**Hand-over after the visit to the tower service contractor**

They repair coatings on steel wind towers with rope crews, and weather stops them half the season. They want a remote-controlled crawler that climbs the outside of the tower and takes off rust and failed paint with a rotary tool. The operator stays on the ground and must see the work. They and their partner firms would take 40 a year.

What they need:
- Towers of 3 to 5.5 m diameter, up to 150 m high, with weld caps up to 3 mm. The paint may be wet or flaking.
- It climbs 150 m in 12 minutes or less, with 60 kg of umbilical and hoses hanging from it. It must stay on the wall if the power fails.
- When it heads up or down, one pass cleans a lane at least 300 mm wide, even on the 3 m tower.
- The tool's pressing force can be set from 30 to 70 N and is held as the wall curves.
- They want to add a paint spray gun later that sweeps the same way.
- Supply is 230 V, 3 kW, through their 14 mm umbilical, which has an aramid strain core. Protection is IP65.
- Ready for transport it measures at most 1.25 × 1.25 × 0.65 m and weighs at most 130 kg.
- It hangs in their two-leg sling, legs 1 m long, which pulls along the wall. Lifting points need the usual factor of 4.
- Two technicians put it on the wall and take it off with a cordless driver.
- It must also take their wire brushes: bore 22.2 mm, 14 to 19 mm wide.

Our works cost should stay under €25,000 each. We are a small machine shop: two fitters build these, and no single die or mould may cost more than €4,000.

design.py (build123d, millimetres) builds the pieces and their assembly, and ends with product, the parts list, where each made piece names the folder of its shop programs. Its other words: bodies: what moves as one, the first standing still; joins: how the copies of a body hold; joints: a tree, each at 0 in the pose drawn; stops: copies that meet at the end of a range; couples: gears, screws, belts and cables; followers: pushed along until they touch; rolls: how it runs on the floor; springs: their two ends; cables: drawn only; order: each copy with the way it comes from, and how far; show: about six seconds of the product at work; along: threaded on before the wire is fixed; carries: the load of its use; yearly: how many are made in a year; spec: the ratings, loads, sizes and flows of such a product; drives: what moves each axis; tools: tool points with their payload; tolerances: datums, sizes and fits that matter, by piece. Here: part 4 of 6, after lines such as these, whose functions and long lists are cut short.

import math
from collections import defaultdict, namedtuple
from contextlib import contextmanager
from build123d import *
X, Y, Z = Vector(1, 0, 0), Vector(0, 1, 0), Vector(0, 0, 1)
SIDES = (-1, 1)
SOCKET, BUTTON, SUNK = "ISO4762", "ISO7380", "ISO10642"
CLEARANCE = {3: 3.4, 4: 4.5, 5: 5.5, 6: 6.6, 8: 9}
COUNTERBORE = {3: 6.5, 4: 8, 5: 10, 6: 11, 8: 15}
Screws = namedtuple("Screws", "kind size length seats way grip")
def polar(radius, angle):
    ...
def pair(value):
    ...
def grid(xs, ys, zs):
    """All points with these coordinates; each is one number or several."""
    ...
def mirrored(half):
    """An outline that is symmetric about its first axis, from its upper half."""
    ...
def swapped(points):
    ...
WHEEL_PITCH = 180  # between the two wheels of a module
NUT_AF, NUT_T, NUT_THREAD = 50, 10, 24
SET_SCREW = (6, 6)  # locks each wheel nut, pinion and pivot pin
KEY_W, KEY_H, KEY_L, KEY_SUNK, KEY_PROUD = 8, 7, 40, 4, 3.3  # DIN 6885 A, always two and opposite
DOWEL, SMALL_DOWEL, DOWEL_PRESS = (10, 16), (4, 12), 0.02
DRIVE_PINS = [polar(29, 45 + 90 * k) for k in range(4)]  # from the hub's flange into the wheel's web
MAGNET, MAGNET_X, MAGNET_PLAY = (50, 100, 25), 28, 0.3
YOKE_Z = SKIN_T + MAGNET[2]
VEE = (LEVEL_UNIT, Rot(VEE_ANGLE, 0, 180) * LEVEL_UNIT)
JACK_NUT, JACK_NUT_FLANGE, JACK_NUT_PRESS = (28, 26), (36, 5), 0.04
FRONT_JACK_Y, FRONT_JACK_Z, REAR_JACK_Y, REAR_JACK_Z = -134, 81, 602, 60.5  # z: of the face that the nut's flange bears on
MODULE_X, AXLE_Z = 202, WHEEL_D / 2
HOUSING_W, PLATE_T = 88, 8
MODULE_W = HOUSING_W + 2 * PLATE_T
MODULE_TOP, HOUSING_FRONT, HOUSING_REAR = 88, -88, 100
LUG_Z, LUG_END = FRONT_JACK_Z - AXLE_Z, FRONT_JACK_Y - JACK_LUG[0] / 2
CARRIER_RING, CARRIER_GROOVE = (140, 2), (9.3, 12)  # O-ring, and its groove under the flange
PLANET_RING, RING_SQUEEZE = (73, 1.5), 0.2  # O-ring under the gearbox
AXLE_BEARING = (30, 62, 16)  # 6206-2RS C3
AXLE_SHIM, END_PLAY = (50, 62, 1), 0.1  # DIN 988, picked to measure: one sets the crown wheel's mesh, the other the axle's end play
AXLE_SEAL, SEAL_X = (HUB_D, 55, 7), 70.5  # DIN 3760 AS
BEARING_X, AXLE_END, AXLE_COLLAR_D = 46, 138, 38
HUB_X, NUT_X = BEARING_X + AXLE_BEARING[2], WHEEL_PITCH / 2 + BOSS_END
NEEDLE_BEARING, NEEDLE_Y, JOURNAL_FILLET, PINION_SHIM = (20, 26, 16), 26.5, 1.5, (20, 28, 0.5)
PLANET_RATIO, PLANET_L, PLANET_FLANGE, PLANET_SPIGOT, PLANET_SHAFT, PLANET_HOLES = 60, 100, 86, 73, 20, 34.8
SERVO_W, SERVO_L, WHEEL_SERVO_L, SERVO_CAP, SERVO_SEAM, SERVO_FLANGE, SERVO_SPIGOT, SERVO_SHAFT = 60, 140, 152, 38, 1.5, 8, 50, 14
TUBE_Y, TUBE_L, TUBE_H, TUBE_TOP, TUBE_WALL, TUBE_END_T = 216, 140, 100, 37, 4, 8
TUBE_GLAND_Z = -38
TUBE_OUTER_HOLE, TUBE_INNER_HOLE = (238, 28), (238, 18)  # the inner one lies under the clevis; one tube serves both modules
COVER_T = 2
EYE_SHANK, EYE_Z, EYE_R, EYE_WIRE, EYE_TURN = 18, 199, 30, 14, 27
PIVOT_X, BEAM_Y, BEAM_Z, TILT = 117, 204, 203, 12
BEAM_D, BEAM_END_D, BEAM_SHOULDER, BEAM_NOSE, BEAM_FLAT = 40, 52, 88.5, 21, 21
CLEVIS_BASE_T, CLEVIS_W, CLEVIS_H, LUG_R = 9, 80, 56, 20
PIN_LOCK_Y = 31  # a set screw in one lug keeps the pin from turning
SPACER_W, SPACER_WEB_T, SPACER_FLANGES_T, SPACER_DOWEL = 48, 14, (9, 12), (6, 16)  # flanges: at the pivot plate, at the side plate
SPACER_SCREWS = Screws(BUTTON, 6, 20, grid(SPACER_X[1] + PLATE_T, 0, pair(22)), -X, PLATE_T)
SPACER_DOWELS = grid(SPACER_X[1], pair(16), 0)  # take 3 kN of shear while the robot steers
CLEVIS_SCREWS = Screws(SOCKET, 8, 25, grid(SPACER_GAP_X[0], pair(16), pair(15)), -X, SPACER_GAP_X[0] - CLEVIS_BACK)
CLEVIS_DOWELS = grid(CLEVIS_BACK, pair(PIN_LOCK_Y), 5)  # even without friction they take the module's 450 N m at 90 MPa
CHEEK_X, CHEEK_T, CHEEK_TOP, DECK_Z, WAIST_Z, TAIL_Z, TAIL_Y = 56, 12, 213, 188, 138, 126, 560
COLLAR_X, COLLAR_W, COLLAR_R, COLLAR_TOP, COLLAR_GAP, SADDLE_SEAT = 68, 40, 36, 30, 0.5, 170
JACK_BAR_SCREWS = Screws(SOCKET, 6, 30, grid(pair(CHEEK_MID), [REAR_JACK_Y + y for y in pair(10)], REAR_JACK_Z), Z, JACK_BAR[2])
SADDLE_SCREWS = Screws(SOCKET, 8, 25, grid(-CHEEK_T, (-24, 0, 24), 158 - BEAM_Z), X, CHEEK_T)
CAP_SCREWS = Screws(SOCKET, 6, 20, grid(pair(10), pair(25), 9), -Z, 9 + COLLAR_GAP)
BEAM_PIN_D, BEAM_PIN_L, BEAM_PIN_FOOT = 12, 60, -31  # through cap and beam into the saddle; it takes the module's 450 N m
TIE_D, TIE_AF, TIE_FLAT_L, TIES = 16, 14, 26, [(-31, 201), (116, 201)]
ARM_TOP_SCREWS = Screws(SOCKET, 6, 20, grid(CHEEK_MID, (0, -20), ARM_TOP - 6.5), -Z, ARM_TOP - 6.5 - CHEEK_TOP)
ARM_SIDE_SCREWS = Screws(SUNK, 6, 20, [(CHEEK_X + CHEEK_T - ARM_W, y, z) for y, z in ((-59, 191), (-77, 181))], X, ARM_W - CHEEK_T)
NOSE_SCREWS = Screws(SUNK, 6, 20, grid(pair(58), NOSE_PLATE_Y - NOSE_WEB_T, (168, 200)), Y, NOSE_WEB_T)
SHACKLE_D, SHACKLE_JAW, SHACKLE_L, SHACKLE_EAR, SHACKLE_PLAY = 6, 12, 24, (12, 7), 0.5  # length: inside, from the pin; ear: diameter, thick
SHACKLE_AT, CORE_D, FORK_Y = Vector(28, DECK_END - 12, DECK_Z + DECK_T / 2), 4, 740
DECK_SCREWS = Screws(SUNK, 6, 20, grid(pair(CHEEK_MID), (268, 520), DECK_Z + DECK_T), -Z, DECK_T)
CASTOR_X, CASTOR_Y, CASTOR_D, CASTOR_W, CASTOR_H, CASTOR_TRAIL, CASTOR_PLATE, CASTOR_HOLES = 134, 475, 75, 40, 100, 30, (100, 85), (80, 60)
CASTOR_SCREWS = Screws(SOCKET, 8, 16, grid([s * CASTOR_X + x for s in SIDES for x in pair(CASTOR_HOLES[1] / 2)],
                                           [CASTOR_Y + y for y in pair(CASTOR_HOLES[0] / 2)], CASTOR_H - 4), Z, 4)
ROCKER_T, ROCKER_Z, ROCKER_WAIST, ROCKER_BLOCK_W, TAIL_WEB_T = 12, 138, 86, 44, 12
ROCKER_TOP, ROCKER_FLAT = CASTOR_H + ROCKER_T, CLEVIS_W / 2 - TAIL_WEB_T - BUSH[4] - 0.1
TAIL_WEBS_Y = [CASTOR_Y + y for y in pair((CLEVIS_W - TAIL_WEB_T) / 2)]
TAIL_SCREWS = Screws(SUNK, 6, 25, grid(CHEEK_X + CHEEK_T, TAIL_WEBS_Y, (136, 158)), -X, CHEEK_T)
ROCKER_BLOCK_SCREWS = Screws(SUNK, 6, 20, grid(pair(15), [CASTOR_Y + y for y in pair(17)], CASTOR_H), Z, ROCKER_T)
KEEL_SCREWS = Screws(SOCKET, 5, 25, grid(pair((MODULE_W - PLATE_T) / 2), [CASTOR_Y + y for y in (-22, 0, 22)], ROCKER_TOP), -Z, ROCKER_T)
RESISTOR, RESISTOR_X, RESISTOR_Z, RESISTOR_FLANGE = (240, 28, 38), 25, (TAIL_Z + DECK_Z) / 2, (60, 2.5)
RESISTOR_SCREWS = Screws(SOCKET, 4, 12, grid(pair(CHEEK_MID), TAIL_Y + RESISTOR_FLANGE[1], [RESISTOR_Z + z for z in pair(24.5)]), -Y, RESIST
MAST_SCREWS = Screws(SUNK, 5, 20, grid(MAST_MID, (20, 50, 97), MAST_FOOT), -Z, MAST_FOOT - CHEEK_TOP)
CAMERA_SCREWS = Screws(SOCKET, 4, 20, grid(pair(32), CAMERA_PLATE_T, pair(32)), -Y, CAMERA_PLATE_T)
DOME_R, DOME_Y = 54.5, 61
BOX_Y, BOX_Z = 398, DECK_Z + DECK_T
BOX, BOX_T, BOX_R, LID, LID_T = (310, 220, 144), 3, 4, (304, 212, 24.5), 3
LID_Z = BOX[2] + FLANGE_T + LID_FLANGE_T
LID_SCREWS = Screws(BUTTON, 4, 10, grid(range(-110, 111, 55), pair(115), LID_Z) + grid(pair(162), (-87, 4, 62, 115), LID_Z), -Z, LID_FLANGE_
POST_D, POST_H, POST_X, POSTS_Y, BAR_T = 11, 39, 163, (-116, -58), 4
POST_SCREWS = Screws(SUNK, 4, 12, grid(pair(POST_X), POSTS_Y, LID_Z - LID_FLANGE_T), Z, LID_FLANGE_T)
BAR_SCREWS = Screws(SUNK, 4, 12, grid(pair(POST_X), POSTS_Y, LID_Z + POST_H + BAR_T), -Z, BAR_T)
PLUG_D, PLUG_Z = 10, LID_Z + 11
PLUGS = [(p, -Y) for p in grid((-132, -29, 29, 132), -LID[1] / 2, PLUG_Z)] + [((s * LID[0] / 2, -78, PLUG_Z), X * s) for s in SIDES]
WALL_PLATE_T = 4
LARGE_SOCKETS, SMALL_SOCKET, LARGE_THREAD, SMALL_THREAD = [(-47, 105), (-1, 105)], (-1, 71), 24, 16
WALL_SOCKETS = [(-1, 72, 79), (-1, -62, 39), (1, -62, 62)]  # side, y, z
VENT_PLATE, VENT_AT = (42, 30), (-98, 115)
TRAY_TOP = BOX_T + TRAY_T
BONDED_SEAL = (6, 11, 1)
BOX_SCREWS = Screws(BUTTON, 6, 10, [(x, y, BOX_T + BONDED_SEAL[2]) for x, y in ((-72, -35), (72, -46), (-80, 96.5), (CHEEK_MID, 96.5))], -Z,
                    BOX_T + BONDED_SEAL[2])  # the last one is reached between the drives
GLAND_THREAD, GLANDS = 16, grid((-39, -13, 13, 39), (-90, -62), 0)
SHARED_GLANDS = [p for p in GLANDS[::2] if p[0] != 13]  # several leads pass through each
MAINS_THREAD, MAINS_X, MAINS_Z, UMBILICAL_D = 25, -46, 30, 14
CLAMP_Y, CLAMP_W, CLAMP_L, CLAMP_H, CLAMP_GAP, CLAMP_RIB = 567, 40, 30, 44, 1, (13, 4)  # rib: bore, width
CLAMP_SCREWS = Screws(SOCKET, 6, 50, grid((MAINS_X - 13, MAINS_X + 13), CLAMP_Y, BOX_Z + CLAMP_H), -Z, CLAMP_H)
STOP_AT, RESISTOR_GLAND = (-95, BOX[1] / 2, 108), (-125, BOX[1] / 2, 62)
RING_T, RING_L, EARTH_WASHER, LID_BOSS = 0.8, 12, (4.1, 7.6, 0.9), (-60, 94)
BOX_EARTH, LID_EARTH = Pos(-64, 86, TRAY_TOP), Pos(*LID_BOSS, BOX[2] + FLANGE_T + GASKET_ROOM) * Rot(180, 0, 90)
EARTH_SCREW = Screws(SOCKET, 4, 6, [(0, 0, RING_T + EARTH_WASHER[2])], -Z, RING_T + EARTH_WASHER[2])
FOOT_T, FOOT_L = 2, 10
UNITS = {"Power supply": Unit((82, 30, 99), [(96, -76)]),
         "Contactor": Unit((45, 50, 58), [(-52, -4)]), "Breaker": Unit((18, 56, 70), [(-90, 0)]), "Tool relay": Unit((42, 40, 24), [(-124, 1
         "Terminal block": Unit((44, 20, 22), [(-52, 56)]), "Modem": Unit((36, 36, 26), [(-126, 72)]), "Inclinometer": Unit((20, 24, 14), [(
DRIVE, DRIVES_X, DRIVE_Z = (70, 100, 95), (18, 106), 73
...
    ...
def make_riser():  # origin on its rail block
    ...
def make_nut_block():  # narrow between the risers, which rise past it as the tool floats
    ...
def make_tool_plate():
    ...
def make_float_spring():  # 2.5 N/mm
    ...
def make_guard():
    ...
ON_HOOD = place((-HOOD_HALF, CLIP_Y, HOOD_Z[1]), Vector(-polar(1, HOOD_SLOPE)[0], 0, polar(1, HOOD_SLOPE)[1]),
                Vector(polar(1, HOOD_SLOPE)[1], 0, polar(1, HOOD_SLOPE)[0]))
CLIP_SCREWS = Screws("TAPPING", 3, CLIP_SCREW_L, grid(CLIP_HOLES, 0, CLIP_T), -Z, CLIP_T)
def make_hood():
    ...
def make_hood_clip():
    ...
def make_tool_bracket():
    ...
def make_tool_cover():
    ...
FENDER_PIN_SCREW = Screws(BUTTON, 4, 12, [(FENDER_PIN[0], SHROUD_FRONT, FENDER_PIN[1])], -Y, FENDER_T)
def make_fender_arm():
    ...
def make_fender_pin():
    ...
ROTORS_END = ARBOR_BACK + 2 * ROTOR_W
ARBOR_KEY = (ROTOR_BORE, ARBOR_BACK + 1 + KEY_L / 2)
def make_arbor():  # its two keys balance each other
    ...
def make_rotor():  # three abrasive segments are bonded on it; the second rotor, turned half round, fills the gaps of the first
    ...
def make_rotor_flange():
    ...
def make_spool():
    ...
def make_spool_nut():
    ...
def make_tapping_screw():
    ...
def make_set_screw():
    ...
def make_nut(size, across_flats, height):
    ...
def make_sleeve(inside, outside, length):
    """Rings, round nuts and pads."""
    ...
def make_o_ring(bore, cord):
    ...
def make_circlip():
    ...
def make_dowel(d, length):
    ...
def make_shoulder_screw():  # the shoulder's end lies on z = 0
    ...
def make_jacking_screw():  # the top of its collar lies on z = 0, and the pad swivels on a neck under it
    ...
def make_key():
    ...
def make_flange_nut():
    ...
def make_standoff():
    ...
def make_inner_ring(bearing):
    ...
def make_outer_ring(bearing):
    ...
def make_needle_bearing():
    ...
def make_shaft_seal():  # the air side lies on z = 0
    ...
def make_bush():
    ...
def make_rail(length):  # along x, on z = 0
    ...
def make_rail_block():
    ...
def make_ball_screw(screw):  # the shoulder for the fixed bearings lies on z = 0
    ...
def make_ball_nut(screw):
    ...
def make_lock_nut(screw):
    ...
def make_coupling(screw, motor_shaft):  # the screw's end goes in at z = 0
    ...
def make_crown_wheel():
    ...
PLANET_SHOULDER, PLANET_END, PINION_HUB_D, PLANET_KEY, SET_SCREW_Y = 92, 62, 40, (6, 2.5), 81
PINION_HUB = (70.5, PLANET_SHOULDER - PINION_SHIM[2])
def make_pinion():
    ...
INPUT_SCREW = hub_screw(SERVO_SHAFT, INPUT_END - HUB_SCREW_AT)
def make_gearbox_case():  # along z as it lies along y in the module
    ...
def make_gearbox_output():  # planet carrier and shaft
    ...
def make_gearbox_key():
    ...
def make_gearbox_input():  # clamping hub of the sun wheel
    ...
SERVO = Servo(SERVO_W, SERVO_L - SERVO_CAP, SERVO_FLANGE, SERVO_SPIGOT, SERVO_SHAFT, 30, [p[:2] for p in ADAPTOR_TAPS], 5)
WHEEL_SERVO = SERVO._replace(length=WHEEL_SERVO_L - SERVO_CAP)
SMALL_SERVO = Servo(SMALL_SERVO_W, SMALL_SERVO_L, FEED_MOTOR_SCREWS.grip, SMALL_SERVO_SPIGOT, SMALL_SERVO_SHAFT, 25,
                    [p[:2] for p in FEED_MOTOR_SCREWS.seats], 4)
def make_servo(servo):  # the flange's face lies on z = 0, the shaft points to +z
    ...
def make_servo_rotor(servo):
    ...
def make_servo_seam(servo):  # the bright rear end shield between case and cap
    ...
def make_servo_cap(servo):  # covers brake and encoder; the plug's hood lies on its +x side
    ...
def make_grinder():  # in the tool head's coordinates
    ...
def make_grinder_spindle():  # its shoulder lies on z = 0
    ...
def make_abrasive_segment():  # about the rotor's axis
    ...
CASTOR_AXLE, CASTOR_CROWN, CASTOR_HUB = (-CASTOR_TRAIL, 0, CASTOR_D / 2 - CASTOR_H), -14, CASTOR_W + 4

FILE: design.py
def make_castor_plate():
    with BuildPart() as plate:
        with BuildSketch():
            RectangleRounded(*CASTOR_PLATE, 6)
            with GridLocations(*CASTOR_HOLES, 2, 2):
                Circle(CLEARANCE[CASTOR_SCREWS.size] / 2, mode=Mode.SUBTRACT)
        extrude(amount=-CASTOR_SCREWS.grip)
        turn(stepped(CASTOR_CROWN - 5.7, (16, CASTOR_CROWN - 2.7), (12, -8.8), (54, 0)))  # king pin and upper race
    return plate.part


def make_castor_fork():
    x, _, z = CASTOR_AXLE
    with BuildPart() as fork:
        with BuildSketch(Plane.XZ):
            outline([(25, CASTOR_CROWN), (-25, CASTOR_CROWN), (x - 13, z - 10, 9), (x + 8, z - 10, 9), (25, CASTOR_CROWN - 8)])
        extrude(amount=CASTOR_HUB / 2 + 2.5, both=True)
        block(pair(CASTOR_D), pair(CASTOR_HUB / 2), (-CASTOR_H, CASTOR_CROWN - 2.5), Mode.SUBTRACT)
        ring(0, 58, CASTOR_CROWN, -9)  # lower race
        ring(0, 12.2, 2 * CASTOR_CROWN, 0, Mode.SUBTRACT)
        with Locations(place(CASTOR_AXLE, Y)):  # axle rivet
            Cylinder(4, CASTOR_HUB + 7)
    return fork.part


def make_castor_wheel():  # about its own axle, z
    with BuildPart() as wheel:
        turn(mirrored([(4.1, CASTOR_HUB / 2 - 0.2), (10, CASTOR_HUB / 2 - 0.2), (10, 6), (24, 6), (28, CASTOR_W / 2), (CASTOR_D / 2, CASTOR_W / 2, 5)]))
    return wheel.part


# ================================================================ bought: magnets and electrics
def make_magnet():
    with BuildPart() as magnet:
        Box(*MAGNET, align=(Align.CENTER, Align.CENTER, Align.MAX))
        chamfer(magnet.edges().filter_by(Axis.Z), 0.5)
    return magnet.part


CAMERA_BODY, CAMERA_BEZEL, CAMERA_TAP_L = (128, 120, 50), 5, 10  # body: diameter at the back and in front, length


def make_camera():  # its back lies on z = 0
    back, front, length = CAMERA_BODY
    with BuildPart() as camera:
        turn([(0, 0), (back / 2, 0), (front / 2, length - CAMERA_BEZEL, 1), (DOME_R + 1, length), (0, length)])
        add([bore_solid(Bore(Vector(x, y, 0), Z, CAMERA_SCREWS.size, CAMERA_TAP_L)) for x, _, y in CAMERA_SCREWS.seats], mode=Mode.SUBTRACT)
    return camera.part


def make_camera_dome():
    with BuildPart() as dome:
        with Locations((0, 0, DOME_Y)):
            Sphere(DOME_R, arc_size1=0, align=(Align.CENTER, Align.CENTER, Align.MIN))
        ring(0, 2 * DOME_R, CAMERA_BODY[2], DOME_Y)
    return dome.part


def make_unit(name):
    width, depth, height = UNITS[name].size
    with BuildPart() as case:
        block(pair(width / 2), pair(depth / 2), (0, height))
        chamfer(case.edges().group_by(Axis.Z)[-1], 1.5)
        with BuildSketch():
            RectangleRounded(14, depth + 2 * FOOT_L, 2)
            with Locations(*grid(0, pair((depth + FOOT_L) / 2), 0)):
                Circle(CLEARANCE[4] / 2, mode=Mode.SUBTRACT)
        extrude(amount=FOOT_T)
    return case.part


DRIVE_TAP_L = 11


def make_servo_drive():  # its cold plate lies on z = 0
    width, height, depth = DRIVE
    with BuildPart() as case:
        block(pair(width / 2), pair(height / 2), (0, depth))
        chamfer(case.edges().group_by(Axis.Z)[-1], 1.5)
        add([bore_solid(Bore(Vector(p), Z, DRIVE_SCREWS.size, DRIVE_TAP_L)) for p in DRIVE_HOLES]
            + [bore_solid(Bore(DRIVE_EARTH, -Y, EARTH_SCREW.size, EARTH_SCREW.length))], mode=Mode.SUBTRACT)
    return case.part


def make_heat_sink():  # its base lies on z = 0
    with BuildPart() as sink:
        block(pair(SINK_W / 2), pair(SINK_H / 2), (0, SINK_BASE))
        with GridLocations((SINK_W - FIN_T) / (FINS - 1), 0, FINS, 1):
            Box(FIN_T, SINK_H, SINK_DEPTH, align=(Align.CENTER, Align.CENTER, Align.MIN))
        spots = [(x - SINK_X, z - DRIVE_Z) for x, _, z in DRIVE_SCREWS.seats]
        with Locations(*((*p, SINK_DEPTH) for p in spots)):
            CounterBoreHole(CLEARANCE[DRIVE_SCREWS.size] / 2, COUNTERBORE[DRIVE_SCREWS.size] / 2, SINK_DEPTH - SINK_BASE)
        with BuildSketch(), Locations(*spots):  # seats of the O-rings
            Circle(SINK_RING[0] / 2 + SINK_RING[1])
        extrude(amount=SINK_RING_ROOM, mode=Mode.SUBTRACT)
    return sink.part


def make_braking_resistor():  # its flange lies on z = 0
    (length, height, width), (flange, thickness) = RESISTOR, RESISTOR_FLANGE
    with BuildPart() as resistor:
        block(pair(length / 2), pair(width / 2), (0, height))
        with Locations((0, 0, height)), GridLocations(0, width / 6, 1, 5):  # ribs
            Box(length, 3, 6, mode=Mode.SUBTRACT)
        with BuildSketch():
            Rectangle(length, flange)
            with Locations(*((x - RESISTOR_X, z - RESISTOR_Z) for x, _, z in RESISTOR_SCREWS.seats)):
                Circle(CLEARANCE[RESISTOR_SCREWS.size] / 2, mode=Mode.SUBTRACT)
        extrude(amount=thickness)
    return resistor.part


def make_float_sensor():  # its back lies on y = 0
    (width, depth, length), (span, thickness, height) = SENSOR, SENSOR_EARS
    with BuildPart() as case:
        block(pair(width / 2), (-depth, 0), pair(length / 2))
        block(pair(span / 2), (-thickness, 0), pair(height / 2))
        add([bore_solid(Bore(Vector(x, 0, 0), -Y, CLEARANCE[SENSOR_SCREWS.size], thickness)) for x, _, _ in SENSOR_SCREWS.seats]
            + [bore_solid(Bore(Vector(0, -depth / 2, length / 2), -Z, PLUNGER_D + 0.1, PLUNGER_L + 1))], mode=Mode.SUBTRACT)
    return case.part


def make_chain_end(pad):  # its foot lies on z = 0
    with BuildPart() as end:
        block(pair(CHAIN_END_L / 2), pair(CHAIN_W / 2), (0, pad + CHAIN_H))
        block(pair(CHAIN_END_L), pair(CHAIN_INSIDE[0] / 2), (pad + CHAIN_FLOOR, 2 * CHAIN_H), Mode.SUBTRACT)
        add([bore_solid(hole) for hole in passing(chain_screws(pad))], mode=Mode.SUBTRACT)
    return end.part


GLAND_L, GLAND_H = 8, 25


def make_gland(thread, across_flats, bore):
    dome = 0.56 * across_flats
    with BuildPart() as gland:
        hexagon(across_flats, 0, 3.5)
        turn([(0, -GLAND_L), (thread / 2, -GLAND_L), (thread / 2, 0), (thread / 2 - 0.4, 0), (thread / 2 - 0.4, 5.5), (dome, 5.5),
              (dome, GLAND_H, 0.15 * across_flats), (0, GLAND_H)])
        ring(0, bore, -GLAND_L, GLAND_H, Mode.SUBTRACT)
    return gland.part


SOCKET_L, SOCKET_HEXAGON = 12, 3


def make_socket(thread, rise):
    with BuildPart() as socket:
        turn(stepped(-SOCKET_L, (thread, 0), (thread + 3, rise)))
        if rise > SOCKET_HEXAGON:
            hexagon(thread + 4, 0, SOCKET_HEXAGON)
        ring(0, thread - 4, rise - 7, rise, Mode.SUBTRACT)
    return socket.part


def make_plug():  # its waist is squeezed in the hole
    r = PLUG_D / 2
    with BuildPart() as plug:
        turn([(0, 0), (r - 1.5, 0), (r - 1.5, -LID_T - 2), (r - 0.2, -LID_T - 2), (r + 0.8, -LID_T), (r + 0.25, -LID_T), (r + 0.25, 0), (r + 1.5, 0),
              (r + 1.5, 1.5, 1), (0, 1.5)])
    return plug.part


def make_earth_lug():
    with BuildPart() as lug:
        block((3, RING_L - 4), pair(1.7), (0, RING_T))
        ring(4.3, 8.5, 0, RING_T)
        with Locations(place((RING_L - 2.5, 0, 2.1), X)):
            Cylinder(2, 5)
    return lug.part


def make_vent():
    with BuildPart() as vent:
        turn(stepped(-6, (8, 0), (10, 1.5)))
        ring(0, 4, -6, 0.5, Mode.SUBTRACT)
    return vent.part


SWITCH_L = 22


def make_limit_switch():  # it senses at z = 0
    return make_sleeve(0, SWITCH_THREAD, SWITCH_L)


STOP_THREAD, STOP_DEEP = 22, 40


def make_stop_button():
    with BuildPart() as button:
        turn([*stepped(-STOP_DEEP, (20, -13), (STOP_THREAD, 0), (29.5, 11), (18, 20))[:-1], (20, 20, 1.5), (20, 39, 9), (0, 39)])
    return button.part


def make_clamp_half(z0, z1):
    bore, width = CLAMP_RIB
    with BuildPart() as half:
        block(pair(CLAMP_W / 2), pair(CLAMP_L / 2), (z0, z1))
        with Locations(place((0, 0, MAINS_Z), Y)):
            Cylinder(bore / 2, CLAMP_L, mode=Mode.SUBTRACT)
            with Locations(*grid(0, 0, [CLAMP_L * (k / 3 - 0.5) for k in range(4)])):  # grooves beside the ribs
                Cylinder(UMBILICAL_D / 2 + 0.1, CLAMP_L / 3 - width, mode=Mode.SUBTRACT)
        with Locations(*((x - MAINS_X, 0, CLAMP_H) for x, _, _ in CLAMP_SCREWS.seats)):
            Hole(CLEARANCE[CLAMP_SCREWS.size] / 2, CLAMP_H)
    return half.part


SHACKLE_HALF = SHACKLE_JAW / 2 + SHACKLE_EAR[1]


def make_shackle():  # about its pin, z; the bow points to +y
    ear, thickness = SHACKLE_EAR
    radius = (SHACKLE_JAW + thickness) / 2
    straight = SHACKLE_L + SHACKLE_D - radius
    with BuildPart() as shackle:
        with BuildLine(Plane.YZ) as bow:
            Line((0, radius), (straight, radius))
            ThreePointArc((straight, radius), (straight + radius, 0), (straight, -radius))
            Line((straight, -radius), (0, -radius))
        with BuildSketch(Plane.XZ), Locations((0, radius)):
            Circle(SHACKLE_D / 2)
        sweep(path=bow.line)
        for s in SIDES:
            ring(0, ear, *sorted((s * SHACKLE_JAW / 2, s * SHACKLE_HALF)))
        turn(stepped(-SHACKLE_HALF, (SHACKLE_D, 0), (SHACKLE_D + 0.4, SHACKLE_HALF)), Mode.SUBTRACT)
    return shackle.part


def make_shackle_pin():  # a wire through its tab mouses it
    with BuildPart() as pin:
        turn(stepped(-SHACKLE_HALF, (SHACKLE_D, SHACKLE_HALF), (SHACKLE_D + 3, SHACKLE_HALF + 2)))
        with BuildSketch(Plane.XZ):
            outline(swapped(mirrored([(SHACKLE_HALF + 1, 4), (SHACKLE_HALF + 11, 4, 3.5)])))
            with Locations((0, SHACKLE_HALF + 7)):
                Circle(1.25, mode=Mode.SUBTRACT)
        extrude(amount=1.5, both=True)
    return pin.part


# ================================================================ where each copy goes, in the order of assembly
PLACES, BODIES, JOINS, ORDER, SCREWS = defaultdict(list), defaultdict(list, frame=[]), [], [], {}
SCREW_NAMES = {SOCKET: "Cap screw", BUTTON: "Button screw", SUNK: "Sunk screw"}
HERE = Location()
fitting = {"origin": HERE, "body": "frame", "steps": ORDER}


@contextmanager
def at(location=HERE, body=None, steps=None):
    """What follows is placed from this origin, and belongs to this body."""
    before = dict(fitting)
    fitting.update(origin=before["origin"] * location, body=body or before["body"], steps=before["steps"] if steps is None else steps)
    yield
    fitting.update(before)


def turned(way):
    return [round(v, 4) for v in (Rot(*fitting["origin"].orientation) * Pos(way)).position]


def step(copies, way, travel):
    fitting["steps"].append({"put": copies, "path": [turned(move) for move in way]} if isinstance(way, list) else {"put": copies, "from": turned(way),
        "travel": travel})


@contextmanager
def bench(name, way, travel=300):
    """What follows is built aside, and then comes in from that way."""
    steps = []
    with at(steps=steps):
        yield
    fitting["steps"].append({"group": name, "steps": steps})
    step(["@" + name], way, travel)


def copy(name, location, body=None):
    PLACES[name].append(fitting["origin"] * location)
    BODIES[body or fitting["body"]].append(f"{name}-{len(PLACES[name])}")
    return last(name)


def last(name):
    return f"{name}-{len(PLACES[name])}"


def put(name, places=HERE, way=Z, travel=150, body=None, join=None):
    copies = [copy(name, p, body) for p in (places if isinstance(places, list) else [places])]
    step(copies, way, travel)
    JOINS.extend([c, *join] for c in copies if join)
    return copies[-1]


def unit(parts, location, way, travel=150):
    """The parts of one bought unit, {name: body}, go in together."""
    copies = [copy(name, location, body) for name, body in parts.items()]
    step(copies, way, travel)
    return copies


def fasten(*rows, then=None):
    for screws in rows:
        name = f"{SCREW_NAMES[screws.kind]} M{screws.size}x{screws.length}"
        SCREWS[name] = screws
        put(name, [place(p, -screws.way) for p in screws.seats], [screws.way * -(screws.length + 1), *then] if then else -screws.way, screws.length + 10)


def bearing(name, location, way, turning, shaft=None):
    inner, outer = unit({f"{name} inner ring": turning, f"{name} outer ring": None}, location, way)
    JOINS.extend([[inner, shaft, "press"]] if shaft else [])  # on the ball screws' journals it is a transition fit
    return outer


def fit_keys(diameter, z, shaft):
    for s in SIDES:  # tapped into their slots, a transition fit
        put("Key", place((s * (diameter / 2 - KEY_SUNK), 0, z), X * s, Z), X * s, 30, join=(shaft, "press"))


def fit_magnets():
    for location in VEE:
        with at(location):
            with bench(f"magnets {len(PLACES['Yoke']) + 1}", -Z):
                yoke = put("Yoke")
                cage = put("Magnet cage", way=-Z, join=(yoke, "glue"))
                put("Magnet", [Pos(x, 0, YOKE_Z) for x in pair(MAGNET_X)], -Z, join=(yoke, "glue"))
                put("Magnet skin", way=-Z, join=(cage, "glue"))
            fasten(*YOKE_SCREWS)


def fit_jack(y, z, carrier):
    put("Jack nut", Pos(0, y, z), -Z, 50, join=(carrier, "press"))
    put("Jacking screw", Pos(0, y, z - JACK_NUT_FLANGE[1]), -Z)


def fit_pivot_pin(set_screw, way):
    pin = put("Pivot pin", place((0, CLEVIS_W / 2, 0), -Y, X), [Y * (PIN_L + 2), Z * 150])
    put("Circlip", place((0, CLEVIS_W / 2 - PIN_GROOVE[0], 0), -Y, X), [-Y * 6, Z * 150], join=(pin, "snap"))
    put("Set screw", place(Y * set_screw + way * (PIN_R + SET_SCREW[1]), way), way, 40)


def fit_servo(name, location, way, rotor_body):
    return unit({name: None, f"{name} seam": None, f"{name} cap": None, f"{name} rotor": rotor_body}, location, way)[-1]


def fit_coupling(slide, screw, motor_shaft, location):
    with at(location, f"{slide.lower()} screw"), bench(f"{slide} coupling", Z):
        coupling = put(f"{slide} coupling", join=(last(f"{slide} ball screw"), "clamp"))
        fasten(*coupling_screws(screw, motor_shaft))
    return coupling


def fit_switches(spots, lock_nut_at):
    """Screwed in from behind; each spot is the middle of a sensing face."""
    put("Limit switch", [place(p, Y) for p in spots], Y, 40)
    put("Switch nut", [place((x, lock_nut_at, z), Y, Z) for x, _, z in spots], Y, 40)


HANDS = {-1: "left", 1: "right"}
ALONG_AXLE, ALONG_PINION = place((0, 0, 0), X, Z), place((0, 0, 0), Y, X)


def build_module(side):
    hand = HANDS[side]
    wheels, pinion, rotor = f"{hand} wheels", f"{hand} pinion", f"{hand} rotor"
    housing = put("Gear housing")
    put("Needle bearing", place((0, NEEDLE_Y, 0), Y), Y, join=(housing, "press"))
    fit_jack(FRONT_JACK_Y, LUG_Z, housing)
    with bench(f"{hand} axle", X), at(ALONG_AXLE, wheels):
        axle = put("Axle")
        fit_keys(*AXLE_KEYS[-1], axle)
        put("Crown wheel")
    rings = {s: bearing("Axle bearing", place((s * BEARING_X, 0, 0), X * s), X * s, wheels, shaft=axle) for s in SIDES}
    for s in SIDES:
        with at(ALONG_AXLE * Rot(90 - 90 * s, 0, 0), wheels):
            fit_keys(*AXLE_KEYS[1], axle)
    put("Gearbox O-ring", place((0, HOUSING_REAR - PLANET_RING_ROOM / 2, 0), Y), Y, 30)
    with bench(f"{hand} gearbox", Y), at(ALONG_PINION):
        _, output, _ = unit({"Gearbox": None, "Gearbox output": pinion, "Gearbox input": rotor}, HERE, Z)
        with at(body=pinion):
            put("Pinion shim", Pos(0, 0, PINION_HUB[1]), -Z)
            put("Gearbox key", way=X, travel=30, join=(output, "press"))
            put("Pinion", way=-Z)
            put("Set screw", place((PLANET_SHAFT / 2 + PLANET_KEY[1] + SET_SCREW[1], 0, SET_SCREW_Y), X), X, 20)
        with at(body=rotor):
            fasten(INPUT_SCREW, then=[Y * SERVO_W])
    fasten(PLANET_SCREWS)
    JOINS.append([fit_servo("Servo", place((0, DRIVE_MOTOR_Y, 0), -Y, -Z), Y, rotor), last("Gearbox input"), "clamp"])
    fasten(DRIVE_MOTOR_SCREWS)
    pivot = Pos(side * (PIVOT_X - MODULE_X), 0, 0) * AT_PIVOT * Rot(0, 0, 90 - 90 * side)
    with bench(f"{hand} pivot plate", [Z * 10, X * -side * 300]):
        plate = put("Pivot plate", Pos(-side * (MODULE_W - PLATE_T) / 2, 0, 0))
        with at(pivot):
            put("Dowel", [place(Vector(p) + X * PLATE_T, -X) for p in CLEVIS_DOWELS], -X, 30, join=(plate, "press"))
            clevis = put("Clevis", way=-X)
            with bench(f"{hand} spacer", X):
                put("Spacer dowel", [place(Vector(p) + X * PLATE_T, -X) for p in SPACER_DOWELS], X, 30, join=(put("Plate spacer"), "press"))
            for s in SIDES:
                fasten(CLEVIS_SCREWS._replace(seats=[p for p in CLEVIS_SCREWS.seats if s * p[2] > 0]), then=[Z * s * 60])
            put("Stop pad", way=-X, join=(clevis, "glue"))
    put("Side plate", Pos(side * (MODULE_W - PLATE_T) / 2, 0, 0), X * side)
    fasten(moved(SPACER_SCREWS, pivot))
    for s, screws in zip(SIDES, CARRIER_SCREWS):
        with bench(f"{hand} bearing cover {s + 1}", X * s), at(place((s * MODULE_W / 2, 0, 0), X * s, Z)):
            cover = put("Bearing cover", join=(rings[s], "glue"))
            put("Shaft seal", place((0, 0, SEAL_X - MODULE_W / 2), -Z), join=(cover, "press"))
            put("Axle shim", Pos(0, 0, SEAT_Z - AXLE_SHIM[2]), -Z, 40)
            put("Cover O-ring", Pos(0, 0, -sum(CARRIER_GROOVE) / 2), -Z, 20)
        fasten(screws)
    with bench(f"{hand} motor tube", Y):
        tube = put("Motor tube")
        put("Tube end", way=Y, join=(tube, "weld"))
        put("Gland", place((0, TUBE_Y + TUBE_L + TUBE_END_T, TUBE_GLAND_Z), Y), Y, 30)
    fasten(tube_screws(side, TUBE_OUTER_HOLE), tube_screws(-side, TUBE_INNER_HOLE))
    put("Module cover", way=[Vector(0, -1, 1), Z * 200])
    fasten(COVER_SCREWS)
    with bench(f"{hand} eye bolt", Z):
        put("Eye bolt", Rot(0, 0, side * EYE_TURN))
        put("Flange nut", Pos(0, 0, MODULE_TOP + COVER_T), -Z)
    with at(UNDER_MODULE):
        fit_magnets()
    for s in SIDES:
        with at(ALONG_AXLE * Rot(90 - 90 * s, 0, 0), wheels):
            with bench(f"{hand} hub {s + 1}", Z):
                put("Dowel", [Pos(*p, HUB_BACK) for p in DRIVE_PINS], travel=50, join=(put("Wheel hub"), "press"))
            with bench(f"{hand} wheel {s + 1}", Z), at(Pos(0, 0, WHEEL_PITCH / 2)):
                wheel = put("Wheel")
                JOINS.append([copy("Tyre", HERE), wheel, "overmould"])
                fitting["steps"].append({"put": [last("Tyre")], "in_place": "poured"})  # the rubber is pressed and cured on the rim
            with at(place((0, 0, NUT_X), Z, Y)):
                put("Outer wheel nut" if s == side else "Inner wheel nut", travel=50)
                put("Set screw", place((0, NUT_THREAD / 2 + SET_SCREW[1], NUT_T / 2), Y), Y, 20)


def build_rocker():
    put("Rocker")
    with bench("rocker block", Z):
        housing = put("Rocker block")
        for s in SIDES:
            put("Bush", place((0, CASTOR_Y + s * ROCKER_FLAT, ROCKER_Z), Y * s), Y * s, 40, join=(housing, "press"))
    fasten(ROCKER_BLOCK_SCREWS)
    put("Keel", [Pos(x, 0, 0) for x in pair((MODULE_W - PLATE_T) / 2)], -Z)
    fasten(KEEL_SCREWS)
    with at(UNDER_TAIL):
        fit_magnets()
    for side, hand in HANDS.items():
        with at(Pos(side * CASTOR_X, CASTOR_Y, CASTOR_H) * Rot(0, 0, -90)):
            step([copy("Castor plate", HERE), copy("Castor fork", HERE, f"{hand} castor"), copy("Castor wheel", place(CASTOR_AXLE, Y), f"{hand} castor wheel")],
                 -Z, 150)
    for s in SIDES:
        fasten(CASTOR_SCREWS._replace(seats=[p for p in CASTOR_SCREWS.seats if s * (p[1] - CASTOR_Y) > 0]), then=[Y * s * 120])

def build_frame():
    for side, hand in HANDS.items():
        same = (lambda screws: screws) if side > 0 else across
        with bench(f"{hand} side", X * side):
            put(f"{hand.title()} cheek")
            with at(Pos(side * COLLAR_X, BEAM_Y, BEAM_Z) * Rot(0, 0, 90 - 90 * side)):
                put("Beam saddle", way=X)
                fasten(SADDLE_SCREWS)
            put(f"{hand.title()} nose arm", way=X * -side)
            fasten(same(ARM_TOP_SCREWS), same(ARM_SIDE_SCREWS))
        if side < 0:
            put("Tie rod", [place((0, y, z), X, Y) for y, z in TIES], X)
            put("Tail web", [Pos(0, y, 0) for y in TAIL_WEBS_Y], X)
        fasten(same(TIE_SCREWS), same(TAIL_SCREWS))
    put("Nose plate", way=-Y)
    fasten(NOSE_SCREWS)
    with bench("rocker", -Z), at(body="rocker"):
        build_rocker()
    with at(Pos(0, CASTOR_Y, ROCKER_Z)):
        fit_pivot_pin(TAIL_WEBS_Y[1] - CASTOR_Y, Z)
    put("Braking resistor", place((RESISTOR_X, TAIL_Y, RESISTOR_Z), Y, X), Y)
    fasten(RESISTOR_SCREWS)
    with bench("jack bar", Y):
        fit_jack(REAR_JACK_Y, REAR_JACK_Z, put("Jack bar"))
    fasten(JACK_BAR_SCREWS)
    put("Deck")
    fasten(DECK_SCREWS)
    with bench("beam", Z), at(Pos(0, BEAM_Y, BEAM_Z)):
        beam = put("Cross beam", ALONG_AXLE)
        for s in SIDES:
            put("Bush", [place((x, s * BEAM_FLAT, 0), Y * s) for x in pair(PIVOT_X)], Y * s, 40, join=(beam, "press"))
        put("Beam pin", [Pos(x, 0, BEAM_PIN_FOOT) for x in pair(COLLAR_X)], join=(beam, "press"))
    for x in pair(COLLAR_X):
        with at(Pos(x, BEAM_Y, BEAM_Z)):
            put("Beam cap")
            fasten(CAP_SCREWS)


def build_cross_slide():
    screw, (_, _, width), carriage, turning = CROSS_SCREW, CROSS_SCREW.bearing, "cross carriage", "cross screw"
    base = put("Slide base")
    put("Small dowel", [place(Vector(p) - X * SMALL_DOWEL[1] / 2, X) for p in END_DOWELS], X, 30, join=(base, "press"))
    fit_switches(grid(CROSS_SWITCHES_X, BASE_FLOOR - 4, 0), BASE_REAR)
    on_floor = lambda x: [place((x, BASE_FLOOR, z), -Y, X) for z in pair(CROSS_RAIL_Z)]
    put("Cross rail", on_floor(CROSS_RAIL_X), -Y)
    fasten(CROSS_RAIL_SCREWS)
    put("Cross rail block", on_floor(SPARE_X + SPARE_BLOCK_X), -X)
    put("Cross rail block", on_floor(FEED_X), X, 250, carriage)
    nut_place = Pos(FEED_X, 0, 0) * CROSS_NUT
    with bench("cross screw", -Y):
        step([copy("Cross ball screw", place((CROSS_SHOULDER, 0, 0), X), turning), copy("Cross ball nut", nut_place, carriage)], X, 100)
        with at(body=carriage):
            put("Carriage", Pos(FEED_X, 0, 0), X, 300)
            fasten(nut_screws(screw, nut_place))
        with bench("spare carriage", -X), at(Pos(SPARE_X, 0, 0)):
            put("Bumper", place((SPARE_BODY[1], 0, 0), X), X, join=(put("Spare carriage"), "glue"))
        with bench("cross bearing block", -X):
            put("Small dowel", [place(Vector(p) + X * SMALL_DOWEL[1] / 2, -X) for p in MOTOR_DOWELS], -X, 30, join=(put("Bearing block"), "press"))
            put("Cross shim", place((CROSS_SHOULDER - 2 * width, 0, 0), -X), X, 40)
            for k in (2, 1):
                bearing("Cross bearing", place((CROSS_SHOULDER - k * width, 0, 0), X), X, turning)
            put("Cross retainer", way=X)
            fasten(CROSS_RETAINER_SCREWS)
        put("Cross lock nut", place((CROSS_SHOULDER - 2 * width, 0, 0), -X), -X, body=turning)
        coupling = fit_coupling("Cross", screw, SERVO_SHAFT, CROSS_COUPLING)
        fasten(PARK_SCREWS)
        bearing("Cross end bearing", place((BASE_X[1], 0, 0), X), X, turning, shaft=last("Cross ball screw"))
    fasten(BLOCK_SCREWS, moved(CARRIAGE_SCREWS, Pos(SPARE_X + SPARE_BLOCK_X, 0, 0)))
    with at(Pos(FEED_X, 0, 0), carriage):
        fasten(CARRIAGE_SCREWS)
    with bench("end plate", X):
        plate = put("End plate")
        put("Buffer", [place((BASE_X[1], 6, z), -X) for z in pair(28)], -X, join=(plate, "glue"))
    fasten(END_SCREWS)
    put("Motor plate", way=-X)
    fasten(MOTOR_PLATE_SCREWS)
    JOINS.append([fit_servo("Cross servo", place((MOTOR_X, 0, 0), X, Y), -X, turning), coupling, "clamp"])
    fasten(CROSS_MOTOR_SCREWS)
    put("Slide cover", way=-Y)
    fasten(SHELL_SCREWS)
    for name, x, row in zip(("Cable hook", "Cable hanger"), HANGERS_X, HANGER_ROWS):
        put(name, Pos(x, 0, 0), Y)
        fasten(row)
    with at(FIXED_END):
        put("Fixed chain end")
        fasten(chain_screws(CHAIN_PAD))


SPINDLE_AT = (FEED * ON_TOOL_PLATE * Pos(0, SPINDLE_Y, 0)).position


def build_tool_head():
    put("Tool bracket")
    keyway = polar(1, LOBE_TURN - TOOL_SLANT)
    on_spindle = place((0, SPINDLE_Y, 0), -Y, (keyway[0], 0, keyway[1]))
    step([copy("Grinder", HERE), copy("Grinder spindle", on_spindle, "spindle")], -Y, 150)
    fasten(*GRINDER_SCREWS)
    put("Tool cover")
    fasten(SHROUD_SCREWS)
    with bench("fender", -Y):
        put("Fender arm")
        put("Fender pin", place((FENDER_PIN[0], SHROUD_FRONT - FENDER_T, FENDER_PIN[1]), -Y), -Y)
        fasten(FENDER_PIN_SCREW)
    fasten(FENDER_SCREWS)
    with at(on_spindle, "spindle"):
        fit_keys(*ARBOR_KEY, put("Arbor"))
        for k in range(2):
            with bench(f"rotor {k + 1}", Z), at(Pos(0, 0, ARBOR_BACK + (k + 0.5) * ROTOR_W) * Rot(0, 0, 180 * (1 - k))):
                put("Abrasive segment", [Rot(0, 0, 360 / LOBES * n) for n in range(LOBES)], join=(put("Rotor"), "glue"))
        put("Rotor flange", Pos(0, 0, ROTORS_END))
        put("Arbor nut", Pos(0, 0, ROTORS_END + DISC_T))
        put("Spool", Pos(0, 0, SPOOL_AT))
        put("Spool nut", Pos(0, 0, SPOOL_AT + SPOOL_L + SPOOL_NUT_L) * Rot(180, 0, 0))


def build_feed_slide():
    screw, (_, _, width), carriage, turning = FEED_SCREW, FEED_SCREW.bearing, "feed carriage", "feed screw"
    put("Back plate")
    fit_switches(grid(0, BACK_Y, FEED_SWITCHES_Z), BACK_REAR)
    on_plate = lambda z: [place((x, BACK_Y, z), -Y, Z) for x in pair(FEED_RAIL_X)]
    put("Feed rail", on_plate(FEED_RAIL_Z), -Y)
    fasten(FEED_RAIL_SCREWS)
    put("Feed wall", [Pos(x, 0, 0) for x in pair(FEED_HALF - WALL_T / 2)], -Y)
    put("Feed stop", [Pos(x, 0, 0) for x in pair(FEED_HALF - STOP_W / 2)], -Y)
    fasten(WALL_SCREWS, STOP_SCREWS)
    with bench("feed screw", -Y):
        step([copy("Feed ball screw", place((0, 0, FEED_SHOULDER), -Z), turning), copy("Feed ball nut", FEED_NUT, "feed nut")], Z, 100)
        with at(body="feed nut"):
            put("Nut block", way=-Z)
            fasten(nut_screws(screw, FEED_NUT))
        with bench("feed bearing block", Z):
            put("Feed block")
            put("Feed shim", Pos(0, 0, FEED_SHOULDER + 2 * width), -Z, 40)
            for k in (1, 0):
                bearing("Feed bearing", Pos(0, 0, FEED_SHOULDER + k * width), -Z, turning)
            put("Feed retainer", way=-Z)
            fasten(FEED_RETAINER_SCREWS)
        put("Feed lock nut", Pos(0, 0, FEED_SHOULDER + 2 * width), body=turning)
        coupling = fit_coupling("Feed", screw, SMALL_SERVO_SHAFT, FEED_COUPLING)
        bearing("Feed end bearing", place((0, 0, RISER_Z), -Z), -Z, turning, shaft=last("Feed ball screw"))
    fasten(FEED_BLOCK_SCREWS)
    with at(body=carriage):
        with bench("tool slide", -Z):
            put("Tool plate")
            put("Riser", [Pos(x, BACK_Y - GUIDE_H, RISER_AT) for x in pair(FEED_RAIL_X)], Y)
            put("Feed rail block", on_plate(RISER_AT), Y)
            fasten(RISER_SCREWS)
            step([copy("Float sensor", Pos(0, TOOL_PLATE_FRONT, SENSOR_Z)),
                  copy("Float sensor plunger", Pos(0, SENSOR_Y, NUT_BLOCK_Z - PLUNGER_L), "plunger")], -Y, 150)
            fasten(SENSOR_SCREWS)
            put("Float spring", [Pos(p) for p in SPRING_SEATS])
            put("Guard")
            fasten(*GUARD_SCREWS)
            with at(ON_TOOL_PLATE):
                with bench("tool head", -Y):
                    build_tool_head()
                fasten(BRACKET_SCREWS)
        put("Shoulder screw", [Pos(p) for p in SPRING_SEATS], travel=300)
    put("Foot plate", way=-Z)
    fasten(FOOT_SCREWS)
    put("Feed motor plate")
    fasten(FEED_PLATE_SCREWS)
    JOINS.append([unit({"Feed servo": None, "Feed servo rotor": turning}, place((0, 0, FEED_MOTOR_Z), -Z, -Y), Z)[-1], coupling, "clamp"])
    fasten(FEED_MOTOR_SCREWS)
    with bench("hood", Z):
        put("Hood")
        with at(ON_HOOD):
            put("Hood clip")
            put("Tapping screw", [Pos(p) for p in CLIP_SCREWS.seats], travel=20)
    fasten(*HOOD_SCREWS)


def fit_earth(location):
    with at(location):
        put("Earth lug", travel=200)
        put("Earth lock washer", Pos(0, 0, RING_T), travel=200)
        fasten(EARTH_SCREW)


def build_control_box():
    x, y = BOX[0] / 2, BOX[1] / 2
    with bench("box", Z):
        box = put("Box")
        put("Gear tray", join=(box, "weld"))
        walls = [put(name, way=way, join=(box, "weld")) for name, way in (("Box front", -Y), ("Box back", Y))]
        put("Box flange", join=(box, "weld"))
        JOINS.extend([wall, last("Box flange"), "weld"] for wall in walls)
        put("Socket plate", way=-X, join=(box, "weld"))
        put("Front plate", way=-Y, join=(walls[0], "weld"))
        put("Vent plate", way=-Y, join=(last("Front plate"), "weld"))
        put("Gland", [place(p, -Z) for p in GLANDS if p not in SHARED_GLANDS], -Z, 30)
        put("Shared gland", [place(p, -Z) for p in SHARED_GLANDS], -Z, 30)
        put("Gland nut", [Pos(a, b, BOX_T) for a, b, _ in GLANDS])
    put("Bonded seal", [Pos(a, b, BOX_T) for a, b, _ in BOX_SCREWS.seats], travel=200)
    fasten(BOX_SCREWS, then=[Z * 200])
    fit_earth(BOX_EARTH)
    for name, kind in UNITS.items():
        put(name, [Pos(a, b, TRAY_TOP) for a, b in kind.spots], travel=200)
        fasten(unit_screws(kind, kind.spots))
    put("Servo drive", [place((a, y - BOX_T, DRIVE_Z), -Y, X) for a in DRIVES_X], [-Y * 8, Z * 200])
    with bench("heat sink", Y):
        put("Heat sink", place((SINK_X, y, DRIVE_Z), Y, X), Y)
        put("Sink O-ring", [place((a, y + SINK_RING_ROOM / 2, c), Y) for a, _, c in DRIVE_SCREWS.seats], -Y, 20)
    put("Drive screw seal", [place(p, -Y) for p in DRIVE_SCREWS.seats], Y, 60)
    fasten(DRIVE_SCREWS)
    for location in DRIVE_EARTHS:
        fit_earth(location)
    put("Standoff", [Pos(p) for p in BOARD_POSTS], travel=200)
    put("Control board", Pos(*BOARD_AT, TRAY_TOP + BOARD_RISE), travel=200)
    fasten(Screws(SOCKET, 3, 6, [(a, b, c + BOARD_RISE + BOARD_T) for a, b, c in BOARD_POSTS], -Z, BOARD_T))
    through_walls = [("Mains gland", "Mains gland nut", (MAINS_X, y, MAINS_Z), Y, GLAND_L), ("Stop button", "Stop button nut", STOP_AT, Y, STOP_DEEP),
                     ("Gland", "Gland nut", RESISTOR_GLAND, Y, GLAND_L)]
    for name, nut, spot, way, inside in through_walls + [("Wall socket", "Gland nut", (s * x, b, c), X * s, SOCKET_L) for s, b, c in WALL_SOCKETS]:
        put(name, place(spot, way), way, 60)
        put(nut, place(Vector(spot) - way * BOX_T, -way), [way * (BOX_T - inside - 0.5), Z * 200])
    put("Large socket", [place((-x - WALL_PLATE_T, *p), -X) for p in LARGE_SOCKETS], -X, 30)
    put("Small socket", place((-x - WALL_PLATE_T, *SMALL_SOCKET), -X), -X, 30)
    put("Vent", place((VENT_AT[0], -y - 2 * WALL_PLATE_T, VENT_AT[1]), -Y), -Y, 20)
    with bench("lid", Z):
        lid = put("Lid")
        for spot, way in PLUGS:
            put("Plug", place(spot, way), way, 20, join=(lid, "snap"))
        put("Lid plate", Pos(0, 0, LID_Z + LID[2]), join=(lid, "glue"))
        put("Handle post", [Pos(p) for p in grid(pair(POST_X), POSTS_Y, LID_Z)])
        fasten(POST_SCREWS)
        fit_earth(LID_EARTH)
        put("Lid gasket", way=-Z, join=(lid, "glue"))
    fasten(LID_SCREWS)
    put("Handle bar", [Pos(a, 0, LID_Z + POST_H) for a in pair(POST_X)])
    fasten(BAR_SCREWS)


def build_robot():
    build_frame()
    for side, hand in HANDS.items():
        with at(body=f"{hand} module"):
            with bench(f"{hand} module", X * side), at(Pos(side * MODULE_X, 0, AXLE_Z)):
                build_module(side)
            with at(Pos(side * PIVOT_X, BEAM_Y, BEAM_Z)):
                fit_pivot_pin(side * PIN_LOCK_Y, -Z)
    with bench("slides", -Y):
        with at(CROSS):
            build_cross_slide()
        with at(FEED, "cross carriage"):
            put("Adaptor", way=-Y)
            fasten(WING_SCREWS)
            with bench("feed slide", -Y):
                build_feed_slide()
            fasten(ADAPTOR_SCREWS)
            with bench("chain arm", -Z):
                put("Chain arm")
                with at(FEED.inverse() * CROSS * MOVING_END):
                    put("Moving chain end")
                    fasten(chain_screws(0))
            fasten(ARM_SCREWS)
    with at(CROSS):
        fasten(BASE_SCREWS)
        for flip in (HERE, UNDERSIDE):
            with at(flip):
                put("Toe clamp", [Pos(p[0], 0, 0) for p in TOE_SCREWS.seats], [Z * 15, -Y * 200])
                fasten(TOE_SCREWS)
    put("Mast")
    fasten(MAST_SCREWS, then=[-X * 100])
    with bench("camera", -Y), at(CAMERA):
        put("Camera plate")
        unit({"Camera": None, "Camera dome": None}, place((0, 0, 0), -Y, X), -Y)
        fasten(CAMERA_SCREWS)
        with at(CAMERA.inverse()):
            put("Camera arm", way=-X)
            fasten(PLATE_ARM_SCREWS)
    fasten(MAST_ARM_SCREWS)
    with at(IN_BOX):
        build_control_box()
    unit({"Umbilical clamp": None, "Umbilical clamp cap": None}, Pos(MAINS_X, CLAMP_Y, BOX_Z), Z)
    fasten(CLAMP_SCREWS)
    put("Shackle", Pos(SHACKLE_AT), Y, 50)
    put("Shackle pin", Pos(SHACKLE_AT), Z, 50)


build_robot()


def copies(name, piece):
    return [location * piece for location in PLACES[name]]


if __name__ == "__main__":
    assembly = Compound(children=[
        *copies("Left cheek", make_left_cheek()),  # Left cheek
        *copies("Beam saddle", make_beam_saddle()),  # Beam saddle
        *copies("Left nose arm", make_left_nose_arm()),  # Left nose arm
        *copies("Tie rod", make_tie_rod()),  # Tie rod
        *copies("Right cheek", make_right_cheek()),  # Right cheek
        *copies("Right nose arm", make_right_nose_arm()),  # Right nose arm
        *copies("Nose plate", make_nose_plate()),  # Nose plate
        *copies("Deck", make_deck()),  # Deck
        *copies("Tail web", make_tail_web()),  # Tail web
        *copies("Jack bar", make_jack_bar()),  # Jack bar
        *copies("Jacking screw", make_jacking_screw()),  # Jacking screw
        *copies("Jack nut", make_jack_nut()),  # Jack nut
        *copies("Rocker", make_rocker()),  # Rocker
        *copies("Rocker block", make_rocker_block()),  # Rocker block
        *copies("Keel", make_keel()),  # Keel
        *copies("Braking resistor", make_braking_resistor()),  # Braking resistor
        *copies("Castor plate", make_castor_plate()),  # Castor plate
        *copies("Castor fork", make_castor_fork()),  # Castor fork
        *copies("Castor wheel", make_castor_wheel()),  # Castor wheel

        *copies("Yoke", make_yoke()),  # Yoke
        *copies("Magnet cage", make_magnet_cage()),  # Magnet cage
        *copies("Magnet", make_magnet()),  # Magnet
        *copies("Magnet skin", make_magnet_skin()),  # Magnet skin
        *copies("Cross beam", make_cross_beam()),  # Cross beam
        *copies("Bush", make_bush()),  # Bush
        *copies("Beam pin", make_dowel(BEAM_PIN_D, BEAM_PIN_L)),  # Beam pin
        *copies("Beam cap", make_beam_cap()),  # Beam cap
        *copies("Gear housing", make_gear_housing()),  # Gear housing
        *copies("Needle bearing", make_needle_bearing()),  # Needle bearing
        *copies("Axle", make_axle()),  # Axle
        *copies("Key", make_key()),  # Key
        *copies("Crown wheel", make_crown_wheel()),  # Crown wheel
        *copies("Axle bearing inner ring", make_inner_ring(AXLE_BEARING)),  # Axle bearing inner ring
        *copies("Axle bearing outer ring", make_outer_ring(AXLE_BEARING)),  # Axle bearing outer ring
        *copies("Gearbox O-ring", make_o_ring(*PLANET_RING)),  # Gearbox O-ring
        *copies("Gearbox", make_gearbox_case()),  # Gearbox
        *copies("Gearbox output", make_gearbox_output()),  # Gearbox output
        *copies("Gearbox input", make_gearbox_input()),  # Gearbox input
        *copies("Pinion shim", make_sleeve(*PINION_SHIM)),  # Pinion shim
        *copies("Gearbox key", make_gearbox_key()),  # Gearbox key
        *copies("Pinion", make_pinion()),  # Pinion
        *copies("Set screw", make_set_screw()),  # Set screw
        *copies("Servo", make_servo(WHEEL_SERVO)),  # Servo
        *copies("Servo seam", make_servo_seam(WHEEL_SERVO)),  # Servo seam
        *copies("Servo cap", make_servo_cap(WHEEL_SERVO)),  # Servo cap
        *copies("Servo rotor", make_servo_rotor(WHEEL_SERVO)),  # Servo rotor
        *copies("Side plate", make_side_plate()),  # Side plate
        *copies("Pivot plate", make_pivot_plate()),  # Pivot plate
        *copies("Bearing cover", make_bearing_cover()),  # Bearing cover
        *copies("Axle shim", make_sleeve(*AXLE_SHIM)),  # Axle shim
        *copies("Cover O-ring", make_o_ring(*CARRIER_RING)),  # Cover O-ring
        *copies("Shaft seal", make_shaft_seal()),  # Shaft seal
        *copies("Dowel", make_dowel(*DOWEL)),  # Dowel
        *copies("Motor tube", make_motor_tube()),  # Motor tube
        *copies("Tube end", make_tube_end()),  # Tube end
        *copies("Gland", make_gland(GLAND_THREAD, 19, 10)),  # Gland
        *copies("Clevis", make_clevis()),  # Clevis
        *copies("Plate spacer", make_plate_spacer()),  # Plate spacer
        *copies("Spacer dowel", make_dowel(*SPACER_DOWEL)),  # Spacer dowel
        *copies("Stop pad", make_stop_pad()),  # Stop pad
        *copies("Module cover", make_module_cover()),  # Module cover
        *copies("Eye bolt", make_eye_bolt()),  # Eye bolt
        *copies("Flange nut", make_flange_nut()),  # Flange nut
        *copies("Wheel hub", make_wheel_hub()),  # Wheel hub
        *copies("Wheel", make_wheel()),  # Wheel
        *copies("Tyre", make_tyre()),  # Tyre
        *copies("Outer wheel nut", make_wheel_nut()),  # Outer wheel nut
        *copies("Inner wheel nut", make_wheel_nut()),  # Inner wheel nut
        *copies("Pivot pin", make_pivot_pin()),  # Pivot pin
        *copies("Circlip", make_circlip()),  # Circlip
        *copies("Slide base", make_slide_base()),  # Slide base
        *copies("Small dowel", make_dowel(*SMALL_DOWEL)),  # Small dowel
        *copies("Limit switch", make_limit_switch()),  # Limit switch
        *copies("Switch nut", make_nut(SWITCH_THREAD, 13, 4)),  # Switch nut
        *copies("Cross rail", make_rail(CROSS_RAIL_L)),  # Cross rail
        *copies("Cross rail block", make_rail_block()),  # Cross rail block
        *copies("Cross ball screw", make_ball_screw(CROSS_SCREW)),  # Cross ball screw
        *copies("Cross ball nut", make_ball_nut(CROSS_SCREW)),  # Cross ball nut
        *copies("Carriage", make_carriage()),  # Carriage
        *copies("Spare carriage", make_spare_carriage()),  # Spare carriage
        *copies("Bumper", make_sleeve(*BUMPER)),  # Bumper
        *copies("Bearing block", make_bearing_block()),  # Bearing block
        *copies("Cross bearing inner ring", make_inner_ring(CROSS_SCREW.bearing)),  # Cross bearing inner ring
        *copies("Cross bearing outer ring", make_outer_ring(CROSS_SCREW.bearing)),  # Cross bearing outer ring
        *copies("Cross shim", make_sleeve(*CROSS_SHIM)),  # Cross shim
        *copies("Cross retainer", make_cross_retainer()),  # Cross retainer
        *copies("Cross lock nut", make_lock_nut(CROSS_SCREW)),  # Cross lock nut
        *copies("Cross coupling", make_coupling(CROSS_SCREW, SERVO_SHAFT)),  # Cross coupling
        *copies("Cross end bearing inner ring", make_inner_ring(CROSS_SCREW.floating)),  # Cross end bearing inner ring
        *copies("Cross end bearing outer ring", make_outer_ring(CROSS_SCREW.floating)),  # Cross end bearing outer ring
        *copies("End plate", make_end_plate()),  # End plate
        *copies("Buffer", make_sleeve(0, 10, BUFFER_T)),  # Buffer
        *copies("Motor plate", make_motor_plate()),  # Motor plate
        *copies("Cross servo", make_servo(SERVO)),  # Cross servo
        *copies("Cross servo seam", make_servo_seam(SERVO)),  # Cross servo seam
        *copies("Cross servo cap", make_servo_cap(SERVO)),  # Cross servo cap
        *copies("Cross servo rotor", make_servo_rotor(SERVO)),  # Cross servo rotor
        *copies("Slide cover", make_slide_cover()),  # Slide cover
        *copies("Cable hook", make_cable_hook()),  # Cable hook
        *copies("Cable hanger", make_cable_hanger()),  # Cable hanger
        *copies("Fixed chain end", make_chain_end(CHAIN_PAD)),  # Fixed chain end
        *copies("Moving chain end", make_chain_end(0)),  # Moving chain end
        *copies("Chain arm", make_chain_arm()),  # Chain arm
        *copies("Adaptor", make_adaptor()),  # Adaptor
        *copies("Back plate", make_back_plate()),  # Back plate
        *copies("Feed rail", make_rail(FEED_RAIL_L)),  # Feed rail
        *copies("Feed wall", make_feed_wall()),  # Feed wall
        *copies("Feed stop", make_feed_stop()),  # Feed stop
        *copies("Feed ball screw", make_ball_screw(FEED_SCREW)),  # Feed ball screw
        *copies("Feed ball nut", make_ball_nut(FEED_SCREW)),  # Feed ball nut
        *copies("Nut block", make_nut_block()),  # Nut block
        *copies("Feed block", make_feed_block()),  # Feed block
        *copies("Feed bearing inner ring", make_inner_ring(FEED_SCREW.bearing)),  # Feed bearing inner ring
        *copies("Feed bearing outer ring", make_outer_ring(FEED_SCREW.bearing)),  # Feed bearing outer ring
        *copies("Feed shim", make_sleeve(*FEED_SHIM)),  # Feed shim
        *copies("Feed retainer", make_feed_retainer()),  # Feed retainer
        *copies("Feed lock nut", make_lock_nut(FEED_SCREW)),  # Feed lock nut
        *copies("Feed coupling", make_coupling(FEED_SCREW, SMALL_SERVO_SHAFT)),  # Feed coupling
        *copies("Feed end bearing inner ring", make_inner_ring(FEED_SCREW.floating)),  # Feed end bearing inner ring
        *copies("Feed end bearing outer ring", make_outer_ring(FEED_SCREW.floating)),  # Feed end bearing outer ring
        *copies("Tool plate", make_tool_plate()),  # Tool plate
        *copies("Riser", make_riser()),  # Riser
        *copies("Feed rail block", make_rail_block()),  # Feed rail block
        *copies("Float sensor", make_float_sensor()),  # Float sensor
        *copies("Float sensor plunger", make_sleeve(0, PLUNGER_D, PLUNGER_L)),  # Float sensor plunger
        *copies("Float spring", make_float_spring()),  # Float spring
        *copies("Shoulder screw", make_shoulder_screw()),  # Shoulder screw
        *copies("Guard", make_guard()),  # Guard
        *copies("Tool bracket", make_tool_bracket()),  # Tool bracket
        *copies("Grinder", make_grinder()),  # Grinder
        *copies("Grinder spindle", make_grinder_spindle()),  # Grinder spindle
        *copies("Tool cover", make_tool_cover()),  # Tool cover
        *copies("Fender arm", make_fender_arm()),  # Fender arm
        *copies("Fender pin", make_fender_pin()),  # Fender pin
        *copies("Arbor", make_arbor()),  # Arbor
        *copies("Rotor", make_rotor()),  # Rotor
        *copies("Abrasive segment", make_abrasive_segment()),  # Abrasive segment
        *copies("Rotor flange", make_rotor_flange()),  # Rotor flange
        *copies("Arbor nut", make_nut(ARBOR_THREAD, 24, 8)),  # Arbor nut
        *copies("Spool", make_spool()),  # Spool
        *copies("Spool nut", make_spool_nut()),  # Spool nut
        *copies("Foot plate", make_foot_plate()),  # Foot plate
        *copies("Feed motor plate", make_feed_motor_plate()),  # Feed motor plate
        *copies("Feed servo", make_servo(SMALL_SERVO)),  # Feed servo
        *copies("Feed servo rotor", make_servo_rotor(SMALL_SERVO)),  # Feed servo rotor
        *copies("Hood", make_hood()),  # Hood
        *copies("Hood clip", make_hood_clip()),  # Hood clip
        *copies("Tapping screw", make_tapping_screw()),  # Tapping screw
        *copies("Toe clamp", make_toe_clamp()),  # Toe clamp
        *copies("Mast", make_mast()),  # Mast
        *copies("Camera plate", make_camera_plate()),  # Camera plate
        *copies("Camera", make_camera()),  # Camera
        *copies("Camera dome", make_camera_dome()),  # Camera dome
        *copies("Camera arm", make_camera_arm()),  # Camera arm
        *copies("Box", make_box()),  # Box
        *copies("Gear tray", make_gear_tray()),  # Gear tray
        *copies("Box front", make_box_front()),  # Box front
        *copies("Box back", make_box_back()),  # Box back
        *copies("Box flange", make_box_flange()),  # Box flange
        *copies("Socket plate", make_socket_plate()),  # Socket plate
        *copies("Front plate", make_front_plate()),  # Front plate
        *copies("Vent plate", make_vent_plate()),  # Vent plate
        *copies("Shared gland", make_gland(GLAND_THREAD, 19, 10)),  # Shared gland
        *copies("Gland nut", make_nut(GLAND_THREAD, 19, 2.8)),  # Gland nut
        *copies("Bonded seal", make_sleeve(*BONDED_SEAL)),  # Bonded seal
        *copies("Earth lug", make_earth_lug()),  # Earth lug
        *copies("Earth lock washer", make_sleeve(*EARTH_WASHER)),  # Earth lock washer
        *copies("Servo drive", make_servo_drive()),  # Servo drive
        *copies("Heat sink", make_heat_sink()),  # Heat sink
        *copies("Sink O-ring", make_o_ring(*SINK_RING)),  # Sink O-ring
        *copies("Drive screw seal", make_sleeve(*DRIVE_SEAL)),  # Drive screw seal
        *copies("Power supply", make_unit("Power supply")),  # Power supply
        *copies("Contactor", make_unit("Contactor")),  # Contactor
        *copies("Breaker", make_unit("Breaker")),  # Breaker
        *copies("Tool relay", make_unit("Tool relay")),  # Tool relay
        *copies("Terminal block", make_unit("Terminal block")),  # Terminal block
        *copies("Modem", make_unit("Modem")),  # Modem
        *copies("Inclinometer", make_unit("Inclinometer")),  # Inclinometer
        *copies("Standoff", make_standoff()),  # Standoff
        *copies("Control board", make_control_board()),  # Control board
        *copies("Mains gland", make_gland(MAINS_THREAD, 30, UMBILICAL_D + 0.5)),  # Mains gland
        *copies("Mains gland nut", make_nut(MAINS_THREAD, 30, 3.5)),  # Mains gland nut
        *copies("Stop button", make_stop_button()),  # Stop button
        *copies("Stop button nut", make_nut(STOP_THREAD, 27, 3.5)),  # Stop button nut
        *copies("Wall socket", make_socket(SMALL_THREAD, 8)),  # Wall socket
        *copies("Large socket", make_socket(LARGE_THREAD, 1.5)),  # Large socket
